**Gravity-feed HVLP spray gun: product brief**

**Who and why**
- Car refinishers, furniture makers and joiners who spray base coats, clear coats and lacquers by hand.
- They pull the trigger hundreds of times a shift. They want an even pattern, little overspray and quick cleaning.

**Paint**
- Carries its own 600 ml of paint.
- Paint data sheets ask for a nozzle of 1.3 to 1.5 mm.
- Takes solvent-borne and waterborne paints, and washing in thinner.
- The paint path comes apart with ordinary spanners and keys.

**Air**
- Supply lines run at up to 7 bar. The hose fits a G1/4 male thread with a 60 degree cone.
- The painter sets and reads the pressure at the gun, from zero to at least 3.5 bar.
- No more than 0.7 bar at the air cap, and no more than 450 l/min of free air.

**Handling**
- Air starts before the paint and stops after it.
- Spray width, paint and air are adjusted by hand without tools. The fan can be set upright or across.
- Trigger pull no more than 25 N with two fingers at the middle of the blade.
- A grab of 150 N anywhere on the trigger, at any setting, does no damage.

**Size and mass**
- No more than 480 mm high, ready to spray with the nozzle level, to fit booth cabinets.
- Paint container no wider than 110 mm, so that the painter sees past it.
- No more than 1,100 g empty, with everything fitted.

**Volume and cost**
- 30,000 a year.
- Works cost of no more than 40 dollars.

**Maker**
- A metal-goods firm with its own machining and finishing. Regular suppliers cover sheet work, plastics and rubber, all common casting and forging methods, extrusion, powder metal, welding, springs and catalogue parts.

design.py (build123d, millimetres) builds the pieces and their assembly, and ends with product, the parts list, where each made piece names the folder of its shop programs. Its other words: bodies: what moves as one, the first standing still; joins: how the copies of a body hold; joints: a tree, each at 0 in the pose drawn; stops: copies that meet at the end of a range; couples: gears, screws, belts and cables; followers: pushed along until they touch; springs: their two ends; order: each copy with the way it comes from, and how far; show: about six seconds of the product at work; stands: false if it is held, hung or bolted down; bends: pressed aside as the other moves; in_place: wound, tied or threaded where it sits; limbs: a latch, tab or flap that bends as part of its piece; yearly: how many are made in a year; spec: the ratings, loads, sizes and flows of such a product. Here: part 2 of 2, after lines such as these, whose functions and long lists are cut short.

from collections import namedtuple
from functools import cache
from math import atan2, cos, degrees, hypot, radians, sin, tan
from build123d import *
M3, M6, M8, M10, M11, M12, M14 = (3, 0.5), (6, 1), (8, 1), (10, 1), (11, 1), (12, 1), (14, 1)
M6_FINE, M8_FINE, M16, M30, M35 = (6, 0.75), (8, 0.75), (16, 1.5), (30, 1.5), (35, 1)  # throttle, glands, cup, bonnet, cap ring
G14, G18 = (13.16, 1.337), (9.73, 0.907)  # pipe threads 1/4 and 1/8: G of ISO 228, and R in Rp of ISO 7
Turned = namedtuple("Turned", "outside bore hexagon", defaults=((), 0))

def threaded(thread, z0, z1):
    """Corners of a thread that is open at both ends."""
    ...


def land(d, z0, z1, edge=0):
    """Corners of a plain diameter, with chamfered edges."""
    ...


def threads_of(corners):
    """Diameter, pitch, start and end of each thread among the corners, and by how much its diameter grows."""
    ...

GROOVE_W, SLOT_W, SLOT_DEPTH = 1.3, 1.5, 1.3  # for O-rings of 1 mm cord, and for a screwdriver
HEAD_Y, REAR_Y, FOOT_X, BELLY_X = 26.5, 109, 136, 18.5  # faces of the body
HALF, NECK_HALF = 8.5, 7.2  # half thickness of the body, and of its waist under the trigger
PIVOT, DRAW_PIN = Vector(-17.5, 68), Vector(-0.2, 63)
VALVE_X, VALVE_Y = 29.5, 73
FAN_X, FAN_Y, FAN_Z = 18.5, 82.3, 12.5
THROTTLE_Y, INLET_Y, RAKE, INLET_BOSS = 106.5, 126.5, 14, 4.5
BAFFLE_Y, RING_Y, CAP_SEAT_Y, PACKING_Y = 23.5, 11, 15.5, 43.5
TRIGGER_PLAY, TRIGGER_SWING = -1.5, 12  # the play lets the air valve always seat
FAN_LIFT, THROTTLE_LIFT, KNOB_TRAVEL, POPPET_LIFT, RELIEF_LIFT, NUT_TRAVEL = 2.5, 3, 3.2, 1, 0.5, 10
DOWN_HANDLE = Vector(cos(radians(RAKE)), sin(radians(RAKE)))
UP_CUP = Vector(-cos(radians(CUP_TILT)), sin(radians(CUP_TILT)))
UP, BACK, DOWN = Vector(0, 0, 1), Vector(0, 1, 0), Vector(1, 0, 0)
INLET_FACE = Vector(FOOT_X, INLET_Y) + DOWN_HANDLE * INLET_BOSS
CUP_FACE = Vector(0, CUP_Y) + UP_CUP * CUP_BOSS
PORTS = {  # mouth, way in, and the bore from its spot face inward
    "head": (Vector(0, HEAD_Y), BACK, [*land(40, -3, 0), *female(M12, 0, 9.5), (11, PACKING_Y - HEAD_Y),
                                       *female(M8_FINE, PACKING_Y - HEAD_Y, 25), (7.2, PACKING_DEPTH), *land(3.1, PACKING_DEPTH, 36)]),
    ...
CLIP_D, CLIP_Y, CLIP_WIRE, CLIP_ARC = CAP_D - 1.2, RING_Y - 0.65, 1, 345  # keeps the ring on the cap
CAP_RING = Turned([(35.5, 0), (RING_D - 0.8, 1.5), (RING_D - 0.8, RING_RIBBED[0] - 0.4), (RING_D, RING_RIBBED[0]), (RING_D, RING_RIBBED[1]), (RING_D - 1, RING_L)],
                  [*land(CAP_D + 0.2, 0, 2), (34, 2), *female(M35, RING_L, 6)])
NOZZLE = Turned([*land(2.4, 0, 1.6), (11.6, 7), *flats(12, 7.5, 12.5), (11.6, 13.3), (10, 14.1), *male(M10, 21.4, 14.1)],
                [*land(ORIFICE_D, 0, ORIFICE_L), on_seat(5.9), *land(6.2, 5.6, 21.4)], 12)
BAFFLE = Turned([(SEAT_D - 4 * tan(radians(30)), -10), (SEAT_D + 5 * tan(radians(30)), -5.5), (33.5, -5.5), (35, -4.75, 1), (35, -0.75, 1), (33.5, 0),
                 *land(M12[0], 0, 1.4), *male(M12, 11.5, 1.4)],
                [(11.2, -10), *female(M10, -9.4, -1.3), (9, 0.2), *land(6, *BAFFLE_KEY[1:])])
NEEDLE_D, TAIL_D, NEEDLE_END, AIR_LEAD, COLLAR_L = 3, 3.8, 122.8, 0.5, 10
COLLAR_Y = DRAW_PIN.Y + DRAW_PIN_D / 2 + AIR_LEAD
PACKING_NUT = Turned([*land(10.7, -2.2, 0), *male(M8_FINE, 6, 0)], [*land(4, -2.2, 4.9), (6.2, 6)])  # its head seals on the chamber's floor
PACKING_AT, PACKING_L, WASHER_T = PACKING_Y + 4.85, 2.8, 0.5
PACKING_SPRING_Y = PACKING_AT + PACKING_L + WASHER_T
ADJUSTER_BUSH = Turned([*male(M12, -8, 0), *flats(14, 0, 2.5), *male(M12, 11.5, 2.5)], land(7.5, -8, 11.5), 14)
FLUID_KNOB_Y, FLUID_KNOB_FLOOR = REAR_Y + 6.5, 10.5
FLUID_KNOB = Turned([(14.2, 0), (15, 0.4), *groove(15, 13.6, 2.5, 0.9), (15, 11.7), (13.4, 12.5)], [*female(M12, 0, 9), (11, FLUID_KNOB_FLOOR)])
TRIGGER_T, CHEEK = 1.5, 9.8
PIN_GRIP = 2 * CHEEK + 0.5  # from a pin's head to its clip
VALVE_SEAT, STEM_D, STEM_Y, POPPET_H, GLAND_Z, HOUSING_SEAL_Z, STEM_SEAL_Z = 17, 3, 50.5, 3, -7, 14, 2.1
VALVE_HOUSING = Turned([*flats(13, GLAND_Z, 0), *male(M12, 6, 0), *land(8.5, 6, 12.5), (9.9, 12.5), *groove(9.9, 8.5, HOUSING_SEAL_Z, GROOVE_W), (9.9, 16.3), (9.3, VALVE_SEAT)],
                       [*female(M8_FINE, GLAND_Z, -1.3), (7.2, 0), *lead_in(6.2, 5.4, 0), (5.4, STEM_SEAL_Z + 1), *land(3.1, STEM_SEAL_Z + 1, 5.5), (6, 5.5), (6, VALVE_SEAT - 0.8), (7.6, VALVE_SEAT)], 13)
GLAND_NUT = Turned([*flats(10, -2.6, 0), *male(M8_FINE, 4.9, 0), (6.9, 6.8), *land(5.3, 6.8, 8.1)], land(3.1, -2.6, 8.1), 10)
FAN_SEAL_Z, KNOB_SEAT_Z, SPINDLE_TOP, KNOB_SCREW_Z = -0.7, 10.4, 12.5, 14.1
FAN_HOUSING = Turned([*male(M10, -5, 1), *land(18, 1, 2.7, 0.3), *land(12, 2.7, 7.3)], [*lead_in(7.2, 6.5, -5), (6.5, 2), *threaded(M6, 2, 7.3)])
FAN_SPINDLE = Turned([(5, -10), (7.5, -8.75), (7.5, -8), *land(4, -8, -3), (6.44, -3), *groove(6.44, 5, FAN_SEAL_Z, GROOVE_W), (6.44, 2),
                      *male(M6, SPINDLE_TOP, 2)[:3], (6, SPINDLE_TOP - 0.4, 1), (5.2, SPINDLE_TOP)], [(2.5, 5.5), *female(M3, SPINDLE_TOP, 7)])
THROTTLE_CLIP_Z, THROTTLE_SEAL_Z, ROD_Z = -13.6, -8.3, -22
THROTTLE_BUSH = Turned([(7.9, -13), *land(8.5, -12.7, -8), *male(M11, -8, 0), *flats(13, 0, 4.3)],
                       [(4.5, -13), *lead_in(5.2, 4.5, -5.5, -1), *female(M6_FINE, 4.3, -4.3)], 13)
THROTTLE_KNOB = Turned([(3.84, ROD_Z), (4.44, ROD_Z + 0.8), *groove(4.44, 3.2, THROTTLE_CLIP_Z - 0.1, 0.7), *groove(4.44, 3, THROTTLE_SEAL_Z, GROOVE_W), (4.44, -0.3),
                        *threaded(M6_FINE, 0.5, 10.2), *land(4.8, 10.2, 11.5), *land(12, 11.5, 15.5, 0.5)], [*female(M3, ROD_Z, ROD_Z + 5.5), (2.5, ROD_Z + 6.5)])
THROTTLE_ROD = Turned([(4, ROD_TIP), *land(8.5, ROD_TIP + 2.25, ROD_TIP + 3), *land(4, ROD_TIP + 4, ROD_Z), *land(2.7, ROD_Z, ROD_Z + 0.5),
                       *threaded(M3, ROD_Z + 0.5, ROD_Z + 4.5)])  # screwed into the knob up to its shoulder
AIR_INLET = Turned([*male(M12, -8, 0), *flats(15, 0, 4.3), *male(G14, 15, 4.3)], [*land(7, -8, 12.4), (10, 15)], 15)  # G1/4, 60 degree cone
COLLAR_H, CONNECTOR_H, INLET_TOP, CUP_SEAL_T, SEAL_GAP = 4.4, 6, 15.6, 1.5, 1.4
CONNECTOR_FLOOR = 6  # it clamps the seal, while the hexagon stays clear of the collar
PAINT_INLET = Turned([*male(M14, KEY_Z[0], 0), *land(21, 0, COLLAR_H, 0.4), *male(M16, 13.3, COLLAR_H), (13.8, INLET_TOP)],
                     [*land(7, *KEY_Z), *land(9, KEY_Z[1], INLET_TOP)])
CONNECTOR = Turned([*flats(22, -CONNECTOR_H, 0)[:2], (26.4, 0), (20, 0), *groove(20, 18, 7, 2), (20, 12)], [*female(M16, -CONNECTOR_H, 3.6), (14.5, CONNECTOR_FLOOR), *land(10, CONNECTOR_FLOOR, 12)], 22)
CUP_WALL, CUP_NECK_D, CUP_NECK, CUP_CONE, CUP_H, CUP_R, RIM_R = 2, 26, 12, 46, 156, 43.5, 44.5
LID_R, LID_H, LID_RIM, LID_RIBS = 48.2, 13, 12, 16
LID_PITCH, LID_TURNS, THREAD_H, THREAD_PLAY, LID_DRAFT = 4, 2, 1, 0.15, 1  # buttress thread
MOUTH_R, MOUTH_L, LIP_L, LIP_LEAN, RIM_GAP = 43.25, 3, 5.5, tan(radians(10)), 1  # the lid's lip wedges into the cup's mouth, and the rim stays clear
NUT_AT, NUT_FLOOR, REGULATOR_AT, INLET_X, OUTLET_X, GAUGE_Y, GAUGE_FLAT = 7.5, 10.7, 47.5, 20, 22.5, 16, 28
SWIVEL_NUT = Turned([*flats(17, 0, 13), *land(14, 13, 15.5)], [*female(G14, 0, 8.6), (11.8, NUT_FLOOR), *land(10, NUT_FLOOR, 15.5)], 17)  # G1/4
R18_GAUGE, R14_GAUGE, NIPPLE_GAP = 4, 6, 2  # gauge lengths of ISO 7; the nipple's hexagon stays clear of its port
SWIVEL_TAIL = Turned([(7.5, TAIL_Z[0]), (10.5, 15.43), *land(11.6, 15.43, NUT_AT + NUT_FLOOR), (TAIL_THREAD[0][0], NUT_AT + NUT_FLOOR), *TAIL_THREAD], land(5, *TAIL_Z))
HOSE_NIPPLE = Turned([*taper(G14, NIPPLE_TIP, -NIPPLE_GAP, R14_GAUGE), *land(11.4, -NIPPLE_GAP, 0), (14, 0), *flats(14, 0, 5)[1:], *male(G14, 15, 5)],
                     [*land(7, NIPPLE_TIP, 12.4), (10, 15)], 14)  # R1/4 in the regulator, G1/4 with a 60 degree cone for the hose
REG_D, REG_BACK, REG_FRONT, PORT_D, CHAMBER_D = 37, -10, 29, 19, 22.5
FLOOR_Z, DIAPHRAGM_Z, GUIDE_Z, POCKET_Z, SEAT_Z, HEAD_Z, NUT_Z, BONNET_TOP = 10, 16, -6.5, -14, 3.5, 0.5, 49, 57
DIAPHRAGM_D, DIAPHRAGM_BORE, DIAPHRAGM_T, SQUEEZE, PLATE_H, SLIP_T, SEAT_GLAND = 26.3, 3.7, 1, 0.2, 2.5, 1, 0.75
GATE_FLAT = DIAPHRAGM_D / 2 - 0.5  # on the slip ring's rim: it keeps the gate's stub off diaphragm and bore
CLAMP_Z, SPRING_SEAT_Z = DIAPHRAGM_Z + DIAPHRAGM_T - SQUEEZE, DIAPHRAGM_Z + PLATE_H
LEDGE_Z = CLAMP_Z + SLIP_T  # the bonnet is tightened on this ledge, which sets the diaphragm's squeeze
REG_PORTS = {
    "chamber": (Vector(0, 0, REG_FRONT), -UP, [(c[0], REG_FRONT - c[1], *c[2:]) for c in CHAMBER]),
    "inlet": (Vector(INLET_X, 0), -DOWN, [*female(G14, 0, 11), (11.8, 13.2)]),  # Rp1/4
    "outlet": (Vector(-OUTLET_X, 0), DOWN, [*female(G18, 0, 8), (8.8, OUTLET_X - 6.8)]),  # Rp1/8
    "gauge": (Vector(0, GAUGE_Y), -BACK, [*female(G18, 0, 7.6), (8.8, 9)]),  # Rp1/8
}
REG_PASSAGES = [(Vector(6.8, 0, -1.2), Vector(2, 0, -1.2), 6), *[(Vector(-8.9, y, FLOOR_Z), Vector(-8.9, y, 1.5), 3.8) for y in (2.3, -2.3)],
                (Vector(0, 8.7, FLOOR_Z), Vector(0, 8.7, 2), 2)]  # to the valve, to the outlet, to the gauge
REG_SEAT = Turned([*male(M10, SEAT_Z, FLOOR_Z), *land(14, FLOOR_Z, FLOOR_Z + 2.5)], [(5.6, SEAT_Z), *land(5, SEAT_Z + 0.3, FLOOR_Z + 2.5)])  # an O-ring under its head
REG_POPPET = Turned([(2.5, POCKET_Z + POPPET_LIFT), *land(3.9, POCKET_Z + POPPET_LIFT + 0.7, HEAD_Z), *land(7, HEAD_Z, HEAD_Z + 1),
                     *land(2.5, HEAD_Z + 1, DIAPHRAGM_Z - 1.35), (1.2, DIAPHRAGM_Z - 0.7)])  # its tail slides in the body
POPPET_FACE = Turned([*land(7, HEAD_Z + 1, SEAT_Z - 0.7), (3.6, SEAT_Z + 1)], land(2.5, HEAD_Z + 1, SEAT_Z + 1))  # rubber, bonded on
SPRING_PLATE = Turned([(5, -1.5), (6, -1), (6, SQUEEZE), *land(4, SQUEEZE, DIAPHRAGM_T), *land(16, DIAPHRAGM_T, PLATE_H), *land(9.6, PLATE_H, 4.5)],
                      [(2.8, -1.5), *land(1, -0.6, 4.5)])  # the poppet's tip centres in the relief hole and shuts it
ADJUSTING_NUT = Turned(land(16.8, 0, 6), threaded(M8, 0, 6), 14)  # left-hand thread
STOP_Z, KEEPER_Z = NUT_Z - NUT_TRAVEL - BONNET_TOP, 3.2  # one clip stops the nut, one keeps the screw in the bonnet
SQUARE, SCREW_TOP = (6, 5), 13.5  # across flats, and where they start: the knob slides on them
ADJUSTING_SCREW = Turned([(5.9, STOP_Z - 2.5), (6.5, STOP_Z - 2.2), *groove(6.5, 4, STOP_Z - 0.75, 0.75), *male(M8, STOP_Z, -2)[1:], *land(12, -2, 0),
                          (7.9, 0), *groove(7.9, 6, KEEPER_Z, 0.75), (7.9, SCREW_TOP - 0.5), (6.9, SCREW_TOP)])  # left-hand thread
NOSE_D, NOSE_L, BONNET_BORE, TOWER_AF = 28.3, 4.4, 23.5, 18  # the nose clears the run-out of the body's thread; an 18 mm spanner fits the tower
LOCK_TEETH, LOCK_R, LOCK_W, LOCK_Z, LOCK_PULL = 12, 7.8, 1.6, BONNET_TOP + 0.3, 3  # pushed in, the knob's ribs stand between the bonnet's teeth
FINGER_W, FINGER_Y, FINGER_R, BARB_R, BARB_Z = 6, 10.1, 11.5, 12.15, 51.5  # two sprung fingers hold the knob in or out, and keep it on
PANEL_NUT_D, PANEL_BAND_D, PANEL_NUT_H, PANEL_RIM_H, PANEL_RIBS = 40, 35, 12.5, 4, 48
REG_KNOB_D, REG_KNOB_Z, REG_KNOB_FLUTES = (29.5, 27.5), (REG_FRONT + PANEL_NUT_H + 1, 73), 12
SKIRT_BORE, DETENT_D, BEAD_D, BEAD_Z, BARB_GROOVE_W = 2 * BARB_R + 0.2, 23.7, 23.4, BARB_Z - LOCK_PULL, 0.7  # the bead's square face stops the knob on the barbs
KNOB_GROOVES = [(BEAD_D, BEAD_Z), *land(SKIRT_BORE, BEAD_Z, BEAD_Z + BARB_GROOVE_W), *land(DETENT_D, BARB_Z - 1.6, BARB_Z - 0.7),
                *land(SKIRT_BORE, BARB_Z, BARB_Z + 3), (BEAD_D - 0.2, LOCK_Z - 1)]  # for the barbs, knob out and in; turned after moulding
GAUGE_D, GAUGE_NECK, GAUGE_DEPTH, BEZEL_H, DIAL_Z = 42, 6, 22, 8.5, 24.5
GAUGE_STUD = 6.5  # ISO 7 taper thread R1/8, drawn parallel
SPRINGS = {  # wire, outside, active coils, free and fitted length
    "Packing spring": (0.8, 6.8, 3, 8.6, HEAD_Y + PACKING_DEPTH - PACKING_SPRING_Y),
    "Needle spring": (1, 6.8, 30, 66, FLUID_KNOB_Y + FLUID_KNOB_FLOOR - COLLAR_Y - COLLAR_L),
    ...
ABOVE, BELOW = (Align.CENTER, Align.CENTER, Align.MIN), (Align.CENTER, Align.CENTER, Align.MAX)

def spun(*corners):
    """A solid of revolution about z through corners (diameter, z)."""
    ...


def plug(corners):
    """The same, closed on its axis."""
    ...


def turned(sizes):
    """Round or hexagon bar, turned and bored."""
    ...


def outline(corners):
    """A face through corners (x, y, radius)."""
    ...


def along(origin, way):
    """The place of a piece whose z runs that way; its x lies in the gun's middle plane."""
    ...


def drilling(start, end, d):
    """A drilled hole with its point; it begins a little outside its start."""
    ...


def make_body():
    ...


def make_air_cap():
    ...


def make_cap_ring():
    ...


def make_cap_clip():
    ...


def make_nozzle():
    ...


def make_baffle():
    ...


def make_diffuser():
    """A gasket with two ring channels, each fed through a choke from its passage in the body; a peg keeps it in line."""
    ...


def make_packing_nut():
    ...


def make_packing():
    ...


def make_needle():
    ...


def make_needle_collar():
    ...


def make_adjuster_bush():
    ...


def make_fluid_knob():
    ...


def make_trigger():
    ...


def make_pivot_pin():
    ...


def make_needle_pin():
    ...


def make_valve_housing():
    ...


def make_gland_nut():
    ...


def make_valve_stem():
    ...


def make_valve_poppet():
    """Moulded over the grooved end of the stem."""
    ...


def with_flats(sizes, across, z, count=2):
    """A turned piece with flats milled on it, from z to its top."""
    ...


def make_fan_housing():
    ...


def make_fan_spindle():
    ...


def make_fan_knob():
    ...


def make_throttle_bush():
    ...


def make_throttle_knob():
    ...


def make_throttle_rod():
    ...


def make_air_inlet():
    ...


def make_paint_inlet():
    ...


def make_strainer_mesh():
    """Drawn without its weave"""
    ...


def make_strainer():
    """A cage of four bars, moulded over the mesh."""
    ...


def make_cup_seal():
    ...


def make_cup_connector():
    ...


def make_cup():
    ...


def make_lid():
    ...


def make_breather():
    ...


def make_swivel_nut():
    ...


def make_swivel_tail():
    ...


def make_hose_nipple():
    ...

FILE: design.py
@cache
def make_regulator_casting():
    with BuildPart() as body:
        add(plug([(8, POCKET_Z - 3), (10, POCKET_Z - 2), (10.6, REG_BACK), (REG_D - 4, REG_BACK), (REG_D - 0.5, REG_BACK + 2), (REG_D, 0), (REG_D - 1, REG_FRONT)]))
        for mouth, way, _ in (REG_PORTS["inlet"], REG_PORTS["outlet"]):
            add(along(mouth, way) * plug([(PORT_D - 1, 0), (PORT_D, 0.5), (PORT_D + 0.5, 10)]))
        with Locations((0, GAUGE_Y, 0)):  # flat for the gauge and its spanner
            Box(30, 5, GAUGE_FLAT, align=(Align.CENTER, Align.MIN, Align.CENTER), mode=Mode.SUBTRACT)
        with BuildSketch(Plane.XY.offset(REG_BACK)):  # cored from the back between the ports
            Circle(REG_D / 2 - 2.8)
            Rectangle(REG_D, 16.4, mode=Mode.SUBTRACT)
            Rectangle(16, REG_D, align=(Align.CENTER, Align.MIN), mode=Mode.SUBTRACT)
            Rectangle(23, REG_D, mode=Mode.INTERSECT)
        extrude(amount=FLOOR_Z - 2.5 - REG_BACK, taper=1, mode=Mode.SUBTRACT)
        with Locations((0, 1 - REG_D / 2, 0)):  # pad for the gate
            Box(10, 2.2, 2.4)
    return body.part

def make_regulator_body():
    with BuildPart() as body:
        add(make_regulator_casting())
        for mouth, way, bore in REG_PORTS.values():
            add(along(mouth, way) * plug(bore), mode=Mode.SUBTRACT)
        for passage in REG_PASSAGES:
            add(drilling(*passage), mode=Mode.SUBTRACT)
    return body.part


def make_regulator_seat():
    with BuildPart() as seat:
        add(turned(REG_SEAT))
        with Locations((0, 0, REG_SEAT.outside[-1][1] - SLOT_DEPTH)):
            Box(16, SLOT_W, 2, align=ABOVE, mode=Mode.SUBTRACT)
    return seat.part


def make_regulator_poppet():
    return turned(REG_POPPET)


def make_poppet_face():
    return turned(POPPET_FACE)


def washer(outside, bore, thick):
    with BuildPart() as piece:
        with BuildSketch():
            Circle(outside / 2)
            Circle(bore / 2, mode=Mode.SUBTRACT)
        extrude(amount=thick)
    return piece.part


def make_diaphragm():
    return washer(DIAPHRAGM_D, DIAPHRAGM_BORE, DIAPHRAGM_T)

def make_slip_ring():
    with BuildPart() as ring:
        add(washer(DIAPHRAGM_D, CHAMBER_D, SLIP_T))
        split(bisect_by=Plane.YZ.offset(GATE_FLAT), keep=Keep.BOTTOM)
    return ring.part


def make_spring_plate():
    return turned(SPRING_PLATE)


def make_adjusting_nut():
    return turned(ADJUSTING_NUT)


def make_adjusting_screw():
    return with_flats(ADJUSTING_SCREW, *SQUARE, 4)

def make_bonnet():
    shoulder, top = REG_FRONT + PANEL_NUT_H, BONNET_TOP + KEEPER_Z - 0.2
    with BuildPart() as bonnet:
        with BuildSketch(Plane.XY.offset(shoulder)):  # fingers
            with PolarLocations(FINGER_Y + 2, 2, 90):
                Rectangle(4, FINGER_W)
        extrude(amount=BARB_Z + 2 - shoulder, taper=0.5)
        add(plug([*land(2 * FINGER_R, shoulder, BARB_Z), *land(2 * BARB_R, BARB_Z, BARB_Z + 0.4), (2 * FINGER_R - 0.2, BARB_Z + 1.7)]), mode=Mode.INTERSECT)
        add(spun((BONNET_BORE, LEDGE_Z), *land(NOSE_D, LEDGE_Z, LEDGE_Z + NOSE_L), *land(M30[0], LEDGE_Z + NOSE_L + 0.9, shoulder - 1.1), (27.8, shoulder),
                 (7, shoulder), (7, shoulder - 3), (BONNET_BORE - 0.5, shoulder - 3)))
        with BuildSketch(Plane.XY.offset(shoulder)):  # tower
            RegularPolygon(TOWER_AF / 2, 6, major_radius=False)
        extrude(amount=LOCK_Z - shoulder, taper=0.6)
        with BuildSketch(Plane.XY.offset(shoulder)):  # ribs that guide the knob's skirt
            with PolarLocations(10.7, 6):
                Rectangle(2.9, 1.4)
        extrude(amount=5.5, taper=0.6)
        with BuildSketch(Plane.XY.offset(LOCK_Z)):  # teeth
            Circle(LOCK_R + 1)
            with PolarLocations(LOCK_R + 1, LOCK_TEETH):
                Rectangle(2, LOCK_W, mode=Mode.SUBTRACT)
        extrude(amount=top - LOCK_Z)
        with BuildSketch(Plane.XY.offset(BONNET_TOP - 1.8)):  # guide for the nut
            RegularPolygon(ADJUSTING_NUT.hexagon / 2 + 0.15, 6, major_radius=False)
        extrude(amount=shoulder - 1.2 - BONNET_TOP, taper=-0.6, mode=Mode.SUBTRACT)
        add(plug([*land(12.4, BONNET_TOP - 2, BONNET_TOP), *land(8.1, BONNET_TOP, top)]), mode=Mode.SUBTRACT)
        with PolarLocations(10.3, 1, 30):  # vent
            with Locations((0, 0, shoulder)):
                Cylinder(0.6, 3, align=BELOW, mode=Mode.SUBTRACT)
    return bonnet.part


def make_panel_nut():
    with BuildPart() as nut:
        add(spun((M30[0], 0), (PANEL_NUT_D, 0), (PANEL_NUT_D - 0.3, PANEL_RIM_H), (PANEL_BAND_D + 0.3, PANEL_RIM_H), (PANEL_BAND_D, PANEL_NUT_H - 0.6),
                 (PANEL_BAND_D - 1.2, PANEL_NUT_H), (M30[0], PANEL_NUT_H)))
        with PolarLocations(PANEL_NUT_D / 2, PANEL_RIBS):
            Cone(0.7, 0.8, PANEL_RIM_H, align=ABOVE, mode=Mode.SUBTRACT)
    return nut.part


def make_knob_moulding():
    """The regulator's knob without its grooves: the bore narrows all the way in, and draws straight off its core."""
    (base_d, end_d), (base, end), hub = REG_KNOB_D, REG_KNOB_Z, BONNET_TOP + SQUARE[1] + 0.3
    bore, bead = SKIRT_BORE / 2, BEAD_D / 2
    with BuildPart() as knob:
        with BuildSketch(Plane.XZ):
            add(outline([(bore + 0.16, base, 0), (base_d / 2, base, 0), (end_d / 2, end, 1.8), (9, end, 0), (8.6, end - 1, 0), (4.4, end - 1, 0), (4, end, 0), (0, end, 0),
                         (0, hub, 0), (5.6, hub, 0), (5.8, end - 3, 0), (end_d / 2 - 2.4, end - 3, 0.8),
                         (bead - 0.1, LOCK_Z - 1, 0), (bead, BEAD_Z, 0), (bead + 0.05, BEAD_Z - 0.4, 0), (bore + 0.02, BEAD_Z - 1.4, 0)]))
        revolve(axis=Axis.Z)
        with BuildSketch(Plane.XY.offset(BONNET_TOP + SCREW_TOP)):  # socket
            Rectangle(SQUARE[0] + 0.1, SQUARE[0] + 0.1)
        extrude(amount=-SCREW_TOP, taper=-0.5, mode=Mode.SUBTRACT)
        with BuildSketch(Plane.XY.offset(LOCK_Z + 0.3)):  # ribs of the lock
            with PolarLocations(LOCK_R + 2.5, LOCK_TEETH):
                Rectangle(4.6, LOCK_W - 0.25)
        extrude(amount=end - 2.5 - LOCK_Z, taper=-0.6)
        with PolarLocations(base_d / 2 + 1.1, REG_KNOB_FLUTES):
            with Locations(Location((0, 0, base - 1), (0, -0.6, 0))):
                Cylinder(1.7, end - base, align=ABOVE, mode=Mode.SUBTRACT)
    return knob.part


def make_regulator_knob():
    """Pull to turn, push to lock."""
    with BuildPart() as knob:
        add(make_knob_moulding())
        add(plug(KNOB_GROOVES), mode=Mode.SUBTRACT)
    return knob.part


def make_spring(name):
    wire, outside, *_, fitted = SPRINGS[name]
    return washer(outside, outside - 2 * wire, fitted)


def make_gauge_stem():
    with BuildPart() as stem:
        Box(12, 12, GAUGE_NECK, align=ABOVE)
        Cylinder(G18[0] / 2, GAUGE_STUD, align=BELOW)
        Cylinder(1, GAUGE_STUD, align=BELOW, mode=Mode.SUBTRACT)
    return stem.part


def make_gauge_case():
    with BuildPart() as case:
        with Locations((0, 0, GAUGE_NECK)):
            Cylinder(GAUGE_D / 2 - 0.6, GAUGE_DEPTH - 0.6, align=ABOVE)
        fillet(case.edges().group_by(Axis.Z)[0], 2)
        with Locations((0, 0, DIAL_Z - 0.5)):
            Cylinder(GAUGE_D / 2 - 1.6, 5, align=ABOVE, mode=Mode.SUBTRACT)
    return case.part


def make_gauge_bezel():
    top = GAUGE_NECK + GAUGE_DEPTH
    with BuildPart() as bezel:
        add(spun(*land(GAUGE_D, top - BEZEL_H, top), *land(GAUGE_D - 4.5, top, top - 0.6), *land(GAUGE_D - 1.2, top - 0.6, top - BEZEL_H)))
        fillet(bezel.faces().sort_by(Axis.Z)[-1].outer_wire().edges(), 1)
    return bezel.part


def make_gauge_window():
    with BuildPart() as window:
        with Locations((0, 0, GAUGE_NECK + GAUGE_DEPTH - 0.6)):
            Cylinder(GAUGE_D / 2 - 1.6, 0.8, align=BELOW)
    return window.part


def make_gauge_dial():
    with BuildPart() as dial:
        with BuildSketch(Plane.XY.offset(DIAL_Z - 0.5)):
            Circle(GAUGE_D / 2 - 1.6)
            with PolarLocations(12.5, 51, 45, 270, endpoint=True):  # the scale
                Rectangle(1.2, 0.25, mode=Mode.SUBTRACT)
            with PolarLocations(13, 11, 45, 270, endpoint=True):
                Rectangle(3.4, 0.5, mode=Mode.SUBTRACT)
        extrude(amount=0.5)
        with Locations((12.5, 4, DIAL_Z), (12.5, -4, DIAL_Z)):  # its two screws
            Cylinder(1.4, 0.6, align=ABOVE)
    return dial.part


def make_gauge_pointer():
    with BuildPart() as pointer:
        with BuildSketch(Plane.XY.offset(DIAL_Z + 0.8)):
            Polygon((-8, -1), (14.5, -0.2), (14.5, 0.2), (-8, 1), align=None, rotation=-45)
        extrude(amount=0.4)
        with Locations((0, 0, DIAL_Z)):
            Cylinder(2.2, 1.8, align=ABOVE)
    return pointer.part


def make_o_ring(bore, cord):
    with BuildPart() as ring:
        Torus((bore + cord) / 2, cord / 2)
    return ring.part


def make_e_clip(bore, outside, thick):
    with BuildPart() as clip:
        add(washer(outside, bore, thick))
        Box(outside, 0.8 * bore, thick, align=(Align.MIN, Align.CENTER, Align.MIN), mode=Mode.SUBTRACT)
    return clip.part


def make_knob_screw():
    with BuildPart() as screw:
        add(plug([(2.3, -6), (3, -5.64), (3, 0), (5.6, 0), (5.6, 1.1), (4.6, 2), (3.2, 2.4)]))
        with BuildSketch(Plane.XY.offset(2.4)):  # cross recess
            Rectangle(3, 0.7)
            Rectangle(0.7, 3)
        extrude(amount=-1.6, mode=Mode.SUBTRACT)
    return screw.part


# ---- Places
POSE = Pos(0, 0, LID_R + 1)
BARREL = POSE * along(Vector(0, 0), BACK)
VALVE = POSE * along(Vector(VALVE_X, VALVE_Y), BACK)
FAN = POSE * Pos(FAN_X, FAN_Y, FAN_Z)
THROTTLE = POSE * along(Vector(FOOT_X, THROTTLE_Y), DOWN)
INLET = POSE * along(INLET_FACE, DOWN_HANDLE)
PAINT = POSE * along(CUP_FACE, UP_CUP)
CUP = PAINT * Pos(0, 0, INLET_TOP + SEAL_GAP - CONNECTOR_FLOOR)
LID = CUP * Pos(0, 0, CUP_H + RIM_GAP)
REGULATOR = POSE * along(INLET_FACE + DOWN_HANDLE * REGULATOR_AT, DOWN_HANDLE.cross(UP)) * Rot(0, 0, 180)
GAUGE = REGULATOR * Pos(0, GAUGE_Y, 0) * Rot(-90, 0, 0)


def z(height):
    return Pos(0, 0, height)


if __name__ == "__main__":
    spacer = washer(10, 5.3, 1)
    assembly = Compound(children=[
        POSE * make_body(),  # Body-1
        BARREL * make_air_cap(),  # Air cap-1
        BARREL * z(RING_Y) * make_cap_ring(),  # Cap ring-1
        BARREL * z(CLIP_Y) * Rot(0, 0, 100) * make_cap_clip(),  # Cap clip-1
        BARREL * make_nozzle(),  # Nozzle-1
        BARREL * z(BAFFLE_Y) * make_baffle(),  # Baffle-1
        BARREL * z(BAFFLE_Y) * make_diffuser(),  # Diffuser-1
        BARREL * z(PACKING_Y) * make_packing_nut(),  # Packing nut-1
        BARREL * z(PACKING_AT) * make_packing(),  # Packing-1
        BARREL * z(PACKING_AT + PACKING_L) * washer(7, 3.2, WASHER_T),  # Packing washer-1
        BARREL * z(PACKING_SPRING_Y) * make_spring("Packing spring"),  # Packing spring-1
        BARREL * make_needle(),  # Needle-1
        BARREL * z(COLLAR_Y) * make_needle_collar(),  # Needle collar-1
        BARREL * z(COLLAR_Y + COLLAR_L) * make_spring("Needle spring"),  # Needle spring-1
        BARREL * z(REAR_Y) * make_adjuster_bush(),  # Adjuster bush-1
        BARREL * z(FLUID_KNOB_Y) * make_fluid_knob(),  # Fluid knob-1
        POSE * make_trigger(),  # Trigger-1
        POSE * Pos(PIVOT) * z(CHEEK) * make_pivot_pin(),  # Pivot pin-1
        POSE * Pos(DRAW_PIN) * z(CHEEK) * Rot(0, 0, -TRIGGER_SWING / 2) * make_needle_pin(),  # Needle pin-1
        *[POSE * Pos(PIVOT) * z(height) * spacer for height in (NECK_HALF, -NECK_HALF - 1)],  # Spacer
        POSE * Pos(PIVOT) * z(CHEEK - PIN_GRIP - 0.7) * make_e_clip(4, 9, 0.7),  # Pivot clip-1
        POSE * Pos(DRAW_PIN) * z(CHEEK - PIN_GRIP - 0.7) * make_e_clip(6, 12, 0.7),  # Pin clip-1
        VALVE * make_valve_housing(),  # Valve housing-1
        VALVE * z(HOUSING_SEAL_Z + GROOVE_W / 2) * make_o_ring(8.5, 1),  # Housing seal-1
        VALVE * z(STEM_SEAL_Z) * make_o_ring(3, 1.5),  # Stem seal-1
        VALVE * z(GLAND_Z) * make_gland_nut(),  # Gland nut-1
        VALVE * z(STEM_Y - VALVE_Y) * make_valve_stem(),  # Valve stem-1
        VALVE * z(VALVE_SEAT) * make_valve_poppet(),  # Valve poppet-1
        VALVE * z(VALVE_SEAT + POPPET_H) * make_spring("Valve spring"),  # Valve spring-1
        FAN * washer(14, 10.2, 1),  # Fan washer-1
        FAN * make_fan_housing(),  # Fan housing-1
        FAN * make_fan_spindle(),  # Fan spindle-1
        FAN * z(FAN_SEAL_Z + GROOVE_W / 2) * make_o_ring(5, 1),  # Fan seal-1
        FAN * make_fan_knob(),  # Fan knob-1
        FAN * z(KNOB_SCREW_Z) * make_knob_screw(),  # Knob screw-1
        THROTTLE * Rot(0, 0, 30) * make_throttle_bush(),  # Throttle bush-1
        THROTTLE * make_throttle_knob(),  # Throttle knob-1
        THROTTLE * make_throttle_rod(),  # Throttle rod-1
        THROTTLE * z(THROTTLE_SEAL_Z + GROOVE_W / 2) * make_o_ring(3, 1),  # Throttle seal-1
        THROTTLE * z(THROTTLE_CLIP_Z) * make_e_clip(3.2, 7, 0.6),  # Throttle clip-1
        INLET * make_air_inlet(),  # Air inlet-1
        PAINT * make_paint_inlet(),  # Paint inlet-1
        PAINT * z(INLET_TOP) * make_strainer(),  # Strainer-1
        PAINT * z(INLET_TOP) * make_strainer_mesh(),  # Strainer mesh-1
        PAINT * z(INLET_TOP + (SEAL_GAP - CUP_SEAL_T) / 2) * make_cup_seal(),  # Cup seal-1
        CUP * make_cup_connector(),  # Cup connector-1
        CUP * make_cup(),  # Cup-1
        LID * make_lid(),  # Lid-1
        LID * z(CUP_WALL + 4) * make_breather(),  # Breather-1
        INLET * z(NUT_AT) * make_swivel_nut(),  # Swivel nut-1
        INLET * make_swivel_tail(),  # Swivel tail-1
        REGULATOR * make_regulator_body(),  # Regulator body-1
        INLET * z(REGULATOR_AT + INLET_X + NIPPLE_GAP) * make_hose_nipple(),  # Hose nipple-1
        REGULATOR * make_regulator_seat(),  # Regulator seat-1
        REGULATOR * z(FLOOR_Z - SEAT_GLAND / 2) * make_o_ring(10, 1),  # Seat seal-1
        REGULATOR * make_regulator_poppet(),  # Regulator poppet-1
        REGULATOR * make_poppet_face(),  # Poppet face-1
        REGULATOR * z(GUIDE_Z) * make_spring("Poppet spring"),  # Poppet spring-1
        REGULATOR * z(DIAPHRAGM_Z) * make_diaphragm(),  # Diaphragm-1
        REGULATOR * z(DIAPHRAGM_Z) * make_spring_plate(),  # Spring plate-1
        REGULATOR * z(CLAMP_Z) * make_slip_ring(),  # Slip ring-1
        REGULATOR * z(SPRING_SEAT_Z) * make_spring("Main spring"),  # Main spring-1
        REGULATOR * z(NUT_Z) * make_adjusting_nut(),  # Adjusting nut-1
        REGULATOR * z(BONNET_TOP) * make_adjusting_screw(),  # Adjusting screw-1
        REGULATOR * z(BONNET_TOP + STOP_Z - 0.7) * make_e_clip(4, 9, 0.7),  # Stop clip-1
        REGULATOR * z(BONNET_TOP + KEEPER_Z) * make_e_clip(6, 12, 0.7),  # Keeper clip-1
        REGULATOR * make_bonnet(),  # Bonnet-1
        REGULATOR * z(REG_FRONT) * make_panel_nut(),  # Panel nut-1
        REGULATOR * make_regulator_knob(),  # Regulator knob-1
        GAUGE * make_gauge_stem(),  # Gauge stem-1
        GAUGE * make_gauge_case(),  # Gauge case-1
        GAUGE * make_gauge_bezel(),  # Gauge bezel-1
        GAUGE * make_gauge_window(),  # Gauge window-1
        GAUGE * make_gauge_dial(),  # Gauge dial-1
        GAUGE * make_gauge_pointer(),  # Gauge pointer-1
    ])


def at(place, height=0):
    return list((place * z(height)).position)


def way(place, sign=1):
    return list(((place * z(sign)).position - place.position))


def listed(corners, is_male, place=Location()):
    return [{"male": is_male, "d": round(d + grows / 2, 2), "pitch": pitch, "from": at(place, z0), "to": at(place, z1)} for d, pitch, z0, z1, grows in threads_of(corners)]


def made(name, material, finish, sizes=Turned(()), ports={}, **more):
    threads = listed(sizes.outside, True) + listed(sizes.bore, False)
    threads += [t for mouth, inward, bore in ports.values() for t in listed(bore, False, along(mouth, inward))]
    return {name: {"folder": name.lower().replace(" ", "_"), "material": material, "finish": finish, **({"threads": threads} if threads else {}), **more}}


def put(name, place, sign, travel, **more):
    return {"put": [name if name[0] == "@" or "-" in name else name + "-1"], "from": way(place, sign), "travel": travel, **more}


def group(name, first, *steps):
    return {"group": name, "steps": [{"put": [first + "-1"]}, *steps]}


def copies(*names):
    return [name + "-1" for name in names]


def joint(name, kind, moves, place, sign=1, on="frame", **more):
    return {"name": name, "type": kind, "on": on, "moves": moves, "at": at(place), "axis": way(place, sign), **more}


def spring(name, place, height, first, second):
    return {"copy": name + "-1", "from": [first, at(place, height)], "to": [second, at(place, height + SPRINGS[name][-1])]}


BRASS, STAINLESS, A2, ACETAL, ALUMINIUM = "brass C360", "stainless steel 303", "stainless steel 304", "acetal (POM)", "aluminium 6061-T6"
GAUGE_UNIT, PIN = "back-entry pressure gauge 42, 0 to 10 bar, R1/8", POSE * Pos(PIVOT)
SET_TO, SHUT = 360 * 7, 360 * THROTTLE_LIFT / M6_FINE[1]  # the regulator at 3.4 bar (3.1 with air flowing); the throttle on its seat
SPRAYING, RESTING = {"trigger": TRIGGER_SWING, "pressure": SET_TO, "diaphragm": 0.5, "pointer": 84}, {"trigger": 0, "diaphragm": 0, "pointer": 92}
FINGERS, FINGER_ROOT = {"upper finger": 1, "lower finger": -1}, REG_FRONT + PANEL_NUT_H

product = {
    "name": "Gravity-feed HVLP spray gun with cup and regulator",
    "yearly": 30000,
    "pieces": {
        **made("Body", ALUMINIUM, "chrome", ports=PORTS),
        **made("Air cap", "brass CW617N", "chrome", inside="brass"),

        **made("Cap ring", ALUMINIUM, "aluminium", CAP_RING),
        **made("Cap clip", A2, "stainless steel", flexible=True),
        **made("Nozzle", STAINLESS, "stainless steel", NOZZLE),
        **made("Baffle", BRASS, "brass", BAFFLE),
        **made("Diffuser", ACETAL, "white plastic"),

        **made("Packing nut", BRASS, "brass", PACKING_NUT),
        **made("Packing", "PTFE", "white plastic"),
        **made("Needle", STAINLESS, "stainless steel"),  # cold-drawn bar, yield at least 350 MPa
        **made("Needle collar", A2, "stainless steel"),  # cold-drawn bar, yield at least 350 MPa
        **made("Adjuster bush", BRASS, "chrome", ADJUSTER_BUSH),
        **made("Fluid knob", BRASS, "brass", FLUID_KNOB),
        **made("Trigger", "structural steel S355", "chrome"),  # S355MC strip
        **made("Pivot pin", "cold-heading steel C10C", "chrome"),
        **made("Needle pin", "bolt steel 23MnB4", "chrome"),  # hardened, yield at least 800 MPa
        **made("Valve housing", BRASS, "chrome", VALVE_HOUSING),
        **made("Gland nut", BRASS, "chrome", GLAND_NUT),
        **made("Valve stem", STAINLESS, "stainless steel"),
        **made("Valve poppet", ACETAL, "white plastic"),
        **made("Fan housing", BRASS, "chrome", FAN_HOUSING),
        **made("Fan spindle", BRASS, "brass", FAN_SPINDLE),
        **made("Fan knob", "zinc", "chrome"),
        **made("Throttle bush", BRASS, "chrome", THROTTLE_BUSH),
        **made("Throttle knob", BRASS, "chrome", THROTTLE_KNOB),
        **made("Throttle rod", "brass C260", "brass", THROTTLE_ROD),
        **made("Air inlet", BRASS, "chrome", AIR_INLET),
        **made("Paint inlet", ALUMINIUM, "aluminium", PAINT_INLET),
        **made("Strainer", "PA6", "white plastic"),
        **made("Cup seal", "HDPE", "white plastic"),
        **made("Cup connector", BRASS, "brass", CONNECTOR),
        **made("Cup", "PP", "#e4e4e2 plastic"),
        **made("Lid", "PP", "#e4e4e2 plastic"),
        **made("Breather", "LDPE", "#e4e4e2 plastic"),
        **made("Swivel nut", BRASS, "brass", SWIVEL_NUT),
        **made("Swivel tail", BRASS, "brass", SWIVEL_TAIL),
        **made("Hose nipple", BRASS, "brass", HOSE_NIPPLE),
        **made("Regulator body", "aluminium A380", "black paint", ports=REG_PORTS),
        **made("Regulator seat", ACETAL, "white plastic", REG_SEAT),
        **made("Regulator poppet", BRASS, "brass"),
        **made("Poppet face", "rubber NBR", "black rubber"),
        **made("Diaphragm", "rubber NBR", "black rubber"),
        **made("Slip ring", ACETAL, "white plastic"),
        **made("Spring plate", BRASS, "brass"),
        **made("Adjusting nut", BRASS, "brass", ADJUSTING_NUT),
        **made("Adjusting screw", "free-cutting steel 11SMnPb30", "zinc steel", ADJUSTING_SCREW),
        # The threads of bonnet and panel nut are cut after moulding, not moulded
        **made("Bonnet", "PA6-GF30", "black plastic", Turned(threaded(M30, LEDGE_Z + NOSE_L, REG_FRONT + PANEL_NUT_H))),
        **made("Panel nut", "PA6-GF30", "black plastic", Turned((), threaded(M30, 0, PANEL_NUT_H))),
        **made("Regulator knob", ACETAL, "black plastic"),
        **{name: made(name, *(("spring steel", "steel") if name == "Main spring" else (A2, "stainless steel")))[name] for name in SPRINGS},
        "Packing washer": {"bought": "ISO7089 M3", "material": A2},
        "Spacer": {"bought": "ptfe washer M5, 5.3 x 10 x 1", "material": "ptfe", "finish": "white plastic", "grams": 0.12},
        "Fan washer": {"bought": "flat sealing ring 10 x 14 x 1, nylon, for M10", "material": "PA6", "finish": "black plastic", "grams": 0.08},
        "Strainer mesh": {"bought": "woven nylon filter mesh sleeve, 0.2 mm openings, 7 x 19", "material": "PA6", "finish": "white plastic", "grams": 0.03},
        "Seat seal": {"bought": "ORING 10x1", "material": "rubber NBR"},
        "Pivot clip": {"bought": "DIN6799 4", "material": A2},
        "Pin clip": {"bought": "DIN6799 6", "material": A2},
        "Throttle clip": {"bought": "DIN6799 3.2", "material": A2},
        "Stop clip": {"bought": "DIN6799 4"},
        "Keeper clip": {"bought": "DIN6799 6"},
        "Knob screw": {"bought": "ISO7045 M3x6", "material": A2},
        **{name + " seal": {"bought": "ORING " + size, "material": "rubber FKM"}
           for name, size in (("Housing", "8.5x1"), ("Stem", "3x1.5"), ("Fan", "5x1"), ("Throttle", "3x1"))},
        "Gauge stem": {"bought": GAUGE_UNIT, "material": "brass", "finish": "brass", "grams": 10, "threads": listed(threaded(G18, 0, -GAUGE_STUD), True)},
        "Gauge case": {"bought": GAUGE_UNIT, "material": "mild steel S235", "finish": "black paint", "grams": 40},
        "Gauge bezel": {"bought": GAUGE_UNIT, "material": "mild steel S235", "finish": "chrome", "grams": 6},
        "Gauge window": {"bought": GAUGE_UNIT, "material": "PC", "finish": "clear", "grams": 1.1},
        "Gauge dial": {"bought": GAUGE_UNIT, "material": "aluminium", "finish": "white paint", "grams": 1.5},
        "Gauge pointer": {"bought": GAUGE_UNIT, "material": "aluminium", "finish": "black paint", "grams": 0.15},
    },
    "bodies": {
        "frame": copies("Body"),  # with cup, nozzle and regulator, which unscrew for cleaning
        "trigger": copies("Trigger", "Needle pin", "Pin clip"),  # the pin is free to turn in the cheeks and lines up with the needle
        "valve": copies("Valve stem", "Valve poppet"),
        "needle": copies("Needle", "Needle collar"),
        "fluid knob": copies("Fluid knob"),
        "fan spindle": copies("Fan spindle", "Fan seal", "Fan knob", "Knob screw"),
        "throttle": copies("Throttle knob", "Throttle rod", "Throttle seal", "Throttle clip"),
        "ring": copies("Cap ring"),
        "cap": copies("Air cap", "Cap clip"),
        "lid": copies("Lid", "Breather"),
        "screw": copies("Adjusting screw", "Stop clip", "Keeper clip"),
        "regulator knob": copies("Regulator knob"),
        "nut": copies("Adjusting nut"),
        "poppet": copies("Regulator poppet", "Poppet face"),
        "plate": copies("Spring plate"),  # excess pressure lifts it off the poppet's tip, and vents through it
        "pointer": copies("Gauge pointer"),
    },
    # Anaerobic sealant seals and locks the threads of both inlets, valve housing, fan housing, throttle bush, throttle rod and knob screw;
    # the taper threads of swivel tail, hose nipple and gauge take PTFE tape; they count as plain threads
    # Nozzle, baffle and packing nut go in dry, and come out with a spanner and two keys
    "joins": [[a + "-1", b + "-1", how] for a, b, how in (
        ("Needle collar", "Needle", "crimp"), ("Valve poppet", "Valve stem", "overmould"), ("Poppet face", "Regulator poppet", "overmould"),
        ("Strainer", "Strainer mesh", "overmould"), ("Strainer", "Paint inlet", "press"), ("Cup", "Cup connector", "overmould"),
        ("Cup seal", "Cup connector", "snap"), ("Breather", "Lid", "snap"), ("Gauge bezel", "Gauge case", "press"))],
    "joints": [
        joint("trigger", "hinge", "trigger", PIN, range=[TRIGGER_PLAY, TRIGGER_SWING]),
        joint("air valve", "slide", "valve", VALVE, range=[0, 10]),
        joint("needle", "slide", "needle", BARREL, range=[0, KNOB_TRAVEL]),
        joint("paint", "screw", "fluid knob", BARREL, -1, pitch=M12[1], range=[-360 * 5, 360 * KNOB_TRAVEL], comes_out=True,
              holds_by=copies("Fluid knob", "Adjuster bush")),  # the needle spring presses their threads together
        joint("fan", "screw", "fan spindle", FAN, -1, pitch=M6[1], range=[0, 360 * FAN_LIFT], holds_by=copies("Fan seal", "Fan housing")),
        joint("throttle", "screw", "throttle", THROTTLE, -1, pitch=M6_FINE[1], range=[0, SHUT], holds_by=copies("Throttle seal", "Throttle bush")),
        joint("ring", "screw", "ring", BARREL, -1, pitch=M35[1], range=[0, 360 * 8], comes_out=True),
        joint("cap", "hinge", "cap", BARREL, on="ring", after={"ring": 45}, holds_by=copies("Cap ring", "Air cap")),
        joint("lid", "screw", "lid", LID, pitch=LID_PITCH, range=[0, 360 * (LID_TURNS + 1)], comes_out=True),
        joint("pressure", "hinge", "screw", REGULATOR, -1, range=[0, 360 * NUT_TRAVEL], after={"lock": LOCK_PULL}, holds_by=copies("Regulator knob", "Bonnet")),
        joint("lock", "slide", "regulator knob", REGULATOR, on="screw", range=[0, LOCK_PULL], holds_by=copies("Bonnet", "Regulator knob")),
        joint("spring nut", "slide", "nut", REGULATOR, -1, range=[0, NUT_TRAVEL]),
        joint("diaphragm", "slide", "plate", REGULATOR, -1, range=[-RELIEF_LIFT, POPPET_LIFT], after={"pressure": 720}, holds_by="load"),
        joint("poppet", "slide", "poppet", REGULATOR, -1, range=[0, POPPET_LIFT]),
        joint("pointer", "hinge", "pointer", GAUGE, -1, range=[0, 270], holds_by="load"),
    ],
    "stops": [{"joint": name, "at": value, "between": copies(a, b)} for name, value, a, b in (
        ("trigger", TRIGGER_PLAY, "Needle pin", "Body"), ("trigger", TRIGGER_SWING, "Needle pin", "Body"), ("air valve", 0, "Valve poppet", "Valve housing"),
        ("needle", 0, "Needle", "Nozzle"), ("needle", KNOB_TRAVEL, "Needle", "Fluid knob"),
        ("fan", 0, "Fan spindle", "Fan housing"), ("fan", 360 * FAN_LIFT, "Fan spindle", "Body"),
        ("throttle", 0, "Throttle clip", "Throttle bush"), ("throttle", SHUT, "Throttle rod", "Body"),
        ("lock", 0, "Regulator knob", "Adjusting screw"),
        ("poppet", 0, "Poppet face", "Regulator seat"), ("poppet", POPPET_LIFT, "Regulator poppet", "Regulator body"),
        ("spring nut", 0, "Adjusting nut", "Adjusting screw"), ("spring nut", NUT_TRAVEL, "Adjusting nut", "Stop clip"))]
    + [{"joint": "lock", "at": LOCK_PULL, "between": ["Regulator knob-1", name]} for name in FINGERS],
    "couples": [{"follows": "spring nut", "drive": "pressure", "ratio": M8[1] / 360, "left": True, "between": copies("Adjusting nut", "Adjusting screw")}],
    "followers": [{"joint": "air valve", "between": copies("Valve stem", "Trigger"), "toward": -1},
                  {"joint": "needle", "between": copies("Needle collar", "Needle pin"), "toward": -1},
                  {"joint": "poppet", "between": copies("Regulator poppet", "Spring plate"), "toward": -1},
                  *[{"joint": name, "between": [name, "Regulator knob-1"], "toward": -1} for name in FINGERS]],
    "limbs": [{"name": name, "of": "Bonnet-1", "at": at(REGULATOR * Pos(0, side * (FINGER_Y + FINGER_R) / 2), FINGER_ROOT), "axis": way(REGULATOR * Rot(0, 90, 0), side), "range": [0, 2.1],
               "box": [[-FINGER_W / 2 - 0.2, side * 11.2 - 1.4, FINGER_ROOT + 0.2], [FINGER_W / 2 + 0.2, side * 11.2 + 1.4, BARB_Z + 2]]} for name, side in FINGERS.items()],
    "bends": [copies("Diaphragm", "Spring plate")],
    "springs": [spring("Needle spring", BARREL, COLLAR_Y + COLLAR_L, "needle", "fluid knob"), spring("Valve spring", VALVE, VALVE_SEAT + POPPET_H, "valve", "frame"),
                spring("Packing spring", BARREL, PACKING_SPRING_Y, "frame", "frame"),
                spring("Poppet spring", REGULATOR, GUIDE_Z, "frame", "poppet"), spring("Main spring", REGULATOR, SPRING_SEAT_Z, "plate", "nut")],
    "order": [
        {"put": ["Body-1"]}, put("Air inlet", INLET, 1, 15), put("Paint inlet", PAINT, 1, 15),
        *[put(name, BARREL, -1, 40) for name in ("Packing spring", "Packing washer", "Packing", "Packing nut")],
        group("valve stem", "Valve stem", put("Valve poppet", VALVE, 1, 10)),  # moulded on, not pushed on
        group("air valve", "Valve housing", put("Housing seal", VALVE, 1, 6), put("Stem seal", VALVE, -1, 10), put("Gland nut", VALVE, -1, 10)),
        put("Valve spring", VALVE, -1, 100), put("@valve stem", VALVE, -1, 80), put("@air valve", VALVE, -1, 70),
        group("fan spindle", "Fan spindle", put("Fan seal", FAN, 1, 15)),
        group("fan valve", "Fan housing", put("@fan spindle", FAN, -1, 20), put("Fan washer", FAN, -1, 15)),
        put("@fan valve", FAN, 1, 15), put("Fan knob", FAN, 1, 15), put("Knob screw", FAN, 1, 15),
        group("throttle spindle", "Throttle knob", put("Throttle seal", THROTTLE, -1, 16)),
        group("throttle", "Throttle bush", put("@throttle spindle", THROTTLE, 1, 30), put("Throttle clip", THROTTLE * Rot(0, 90, 0), -1, 10), put("Throttle rod", THROTTLE, -1, 10)),
        put("@throttle", THROTTLE, 1, 80),
        put("Spacer-1", PIN, 1, 10), put("Spacer-2", PIN, -1, 10), put("Trigger", POSE * along(PIVOT, Vector(1, -0.3).normalized()), 1, 80),
        put("Pivot pin", PIN, 1, 30), put("Needle pin", PIN, 1, 30), put("Pivot clip", PIN * Rot(0, 90, 0), -1, 10), put("Pin clip", PIN * Rot(90, 0, 0), 1, 10),
        put("Diffuser", BARREL, -1, 10), put("Baffle", BARREL, -1, 20), put("Nozzle", BARREL, -1, 20),
        group("cap", "Air cap", put("Cap ring", BARREL, -1, 40), {"put": ["Cap clip-1"], "in_place": "opened"}), put("@cap", BARREL, -1, 35),
        group("needle", "Needle", put("Needle collar", BARREL, -1, 80)),
        put("Adjuster bush", BARREL, 1, 15), put("@needle", BARREL, 1, 130), put("Needle spring", BARREL, 1, 60), put("Fluid knob", BARREL, 1, 20),
        group("swivel", "Swivel tail", put("Swivel nut", INLET, 1, 30)),
        group("poppet", "Regulator poppet", put("Poppet face", REGULATOR, 1, 15)),  # moulded on, not pushed on
        group("diaphragm", "Spring plate", put("Diaphragm", REGULATOR, -1, 6)),
        group("screw", "Adjusting screw", put("Adjusting nut", REGULATOR, -1, 25), put("Stop clip", REGULATOR * Rot(0, 90, 0), -1, 10)),
        group("bonnet", "Bonnet", put("@screw", REGULATOR, -1, 60), put("Keeper clip", REGULATOR * Rot(0, 90, 0), -1, 20)),
        group("regulator", "Regulator body", *[put(name, REGULATOR, 1, 60) for name in (
            "Poppet spring", "@poppet", "Seat seal", "Regulator seat", "@diaphragm", "Slip ring", "Main spring", "@bonnet", "Panel nut", "Regulator knob")],
            put("@swivel", INLET, -1, 15), put("Hose nipple", INLET, 1, 15),
            {"put": copies("Gauge stem", "Gauge case", "Gauge bezel", "Gauge window", "Gauge dial", "Gauge pointer"), "from": way(GAUGE), "travel": 15}),
        put("@regulator", INLET, 1, 15),
        group("strainer", "Strainer mesh", put("Strainer", PAINT, 1, 30)), put("@strainer", PAINT, 1, 10),  # moulded on, not pushed on
        group("cup", "Cup connector", put("Cup", CUP, 1, 15), put("Cup seal", CUP, -1, 15)),  # the cup is moulded on, not pushed on
        put("@cup", CUP, 1, 40),
        group("lid", "Lid", put("Breather", LID, 1, 10)), put("@lid", LID, 1, 15, lead=LID_PITCH, at=at(LID)),
    ],
    "show": [{"move": move, "seconds": seconds} for move, seconds in (
        ({"lock": LOCK_PULL}, 0.3), (RESTING | {"pressure": SET_TO}, 1.5), ({"lock": 0}, 0.3), ({"fan": 360}, 0.6),
        (SPRAYING | {"trigger": 1.5}, 0.6), (SPRAYING, 0.9), (RESTING, 0.7), (SPRAYING, 0.7), (RESTING, 0.7))],
    "stands": False,
    "spec": {
        "mates": [["Hose nipple-1", "G1/4"], ["Air inlet-1", "G1/4"]],
        "work": [{"drive": "trigger", "by": "finger", "out": "needle", "travel": 3}],
        "loads": [*[{"in": name, "bar": 7} for name in copies("Regulator body", "Body")], {"joint": "trigger", "newtons": 150}],
        "flows": [*[{"of": "air", "bar": 7, "in": at(INLET, REGULATOR_AT + INLET_X + 12), "out": at(BARREL * Pos(3.5, 0), 3), "open": SPRAYING, "shut": SPRAYING | valve}
                    for valve in ({"trigger": 0}, {"throttle": SHUT}, {"pressure": 0, "diaphragm": 0})],
                  {"of": "paint", "bar": 0.02, "in": at(CUP, CUP_CONE), "out": at(BARREL, 0.3), "open": {"trigger": TRIGGER_SWING}, "shut": {"trigger": 0}, "bore": 1}],
    },
}
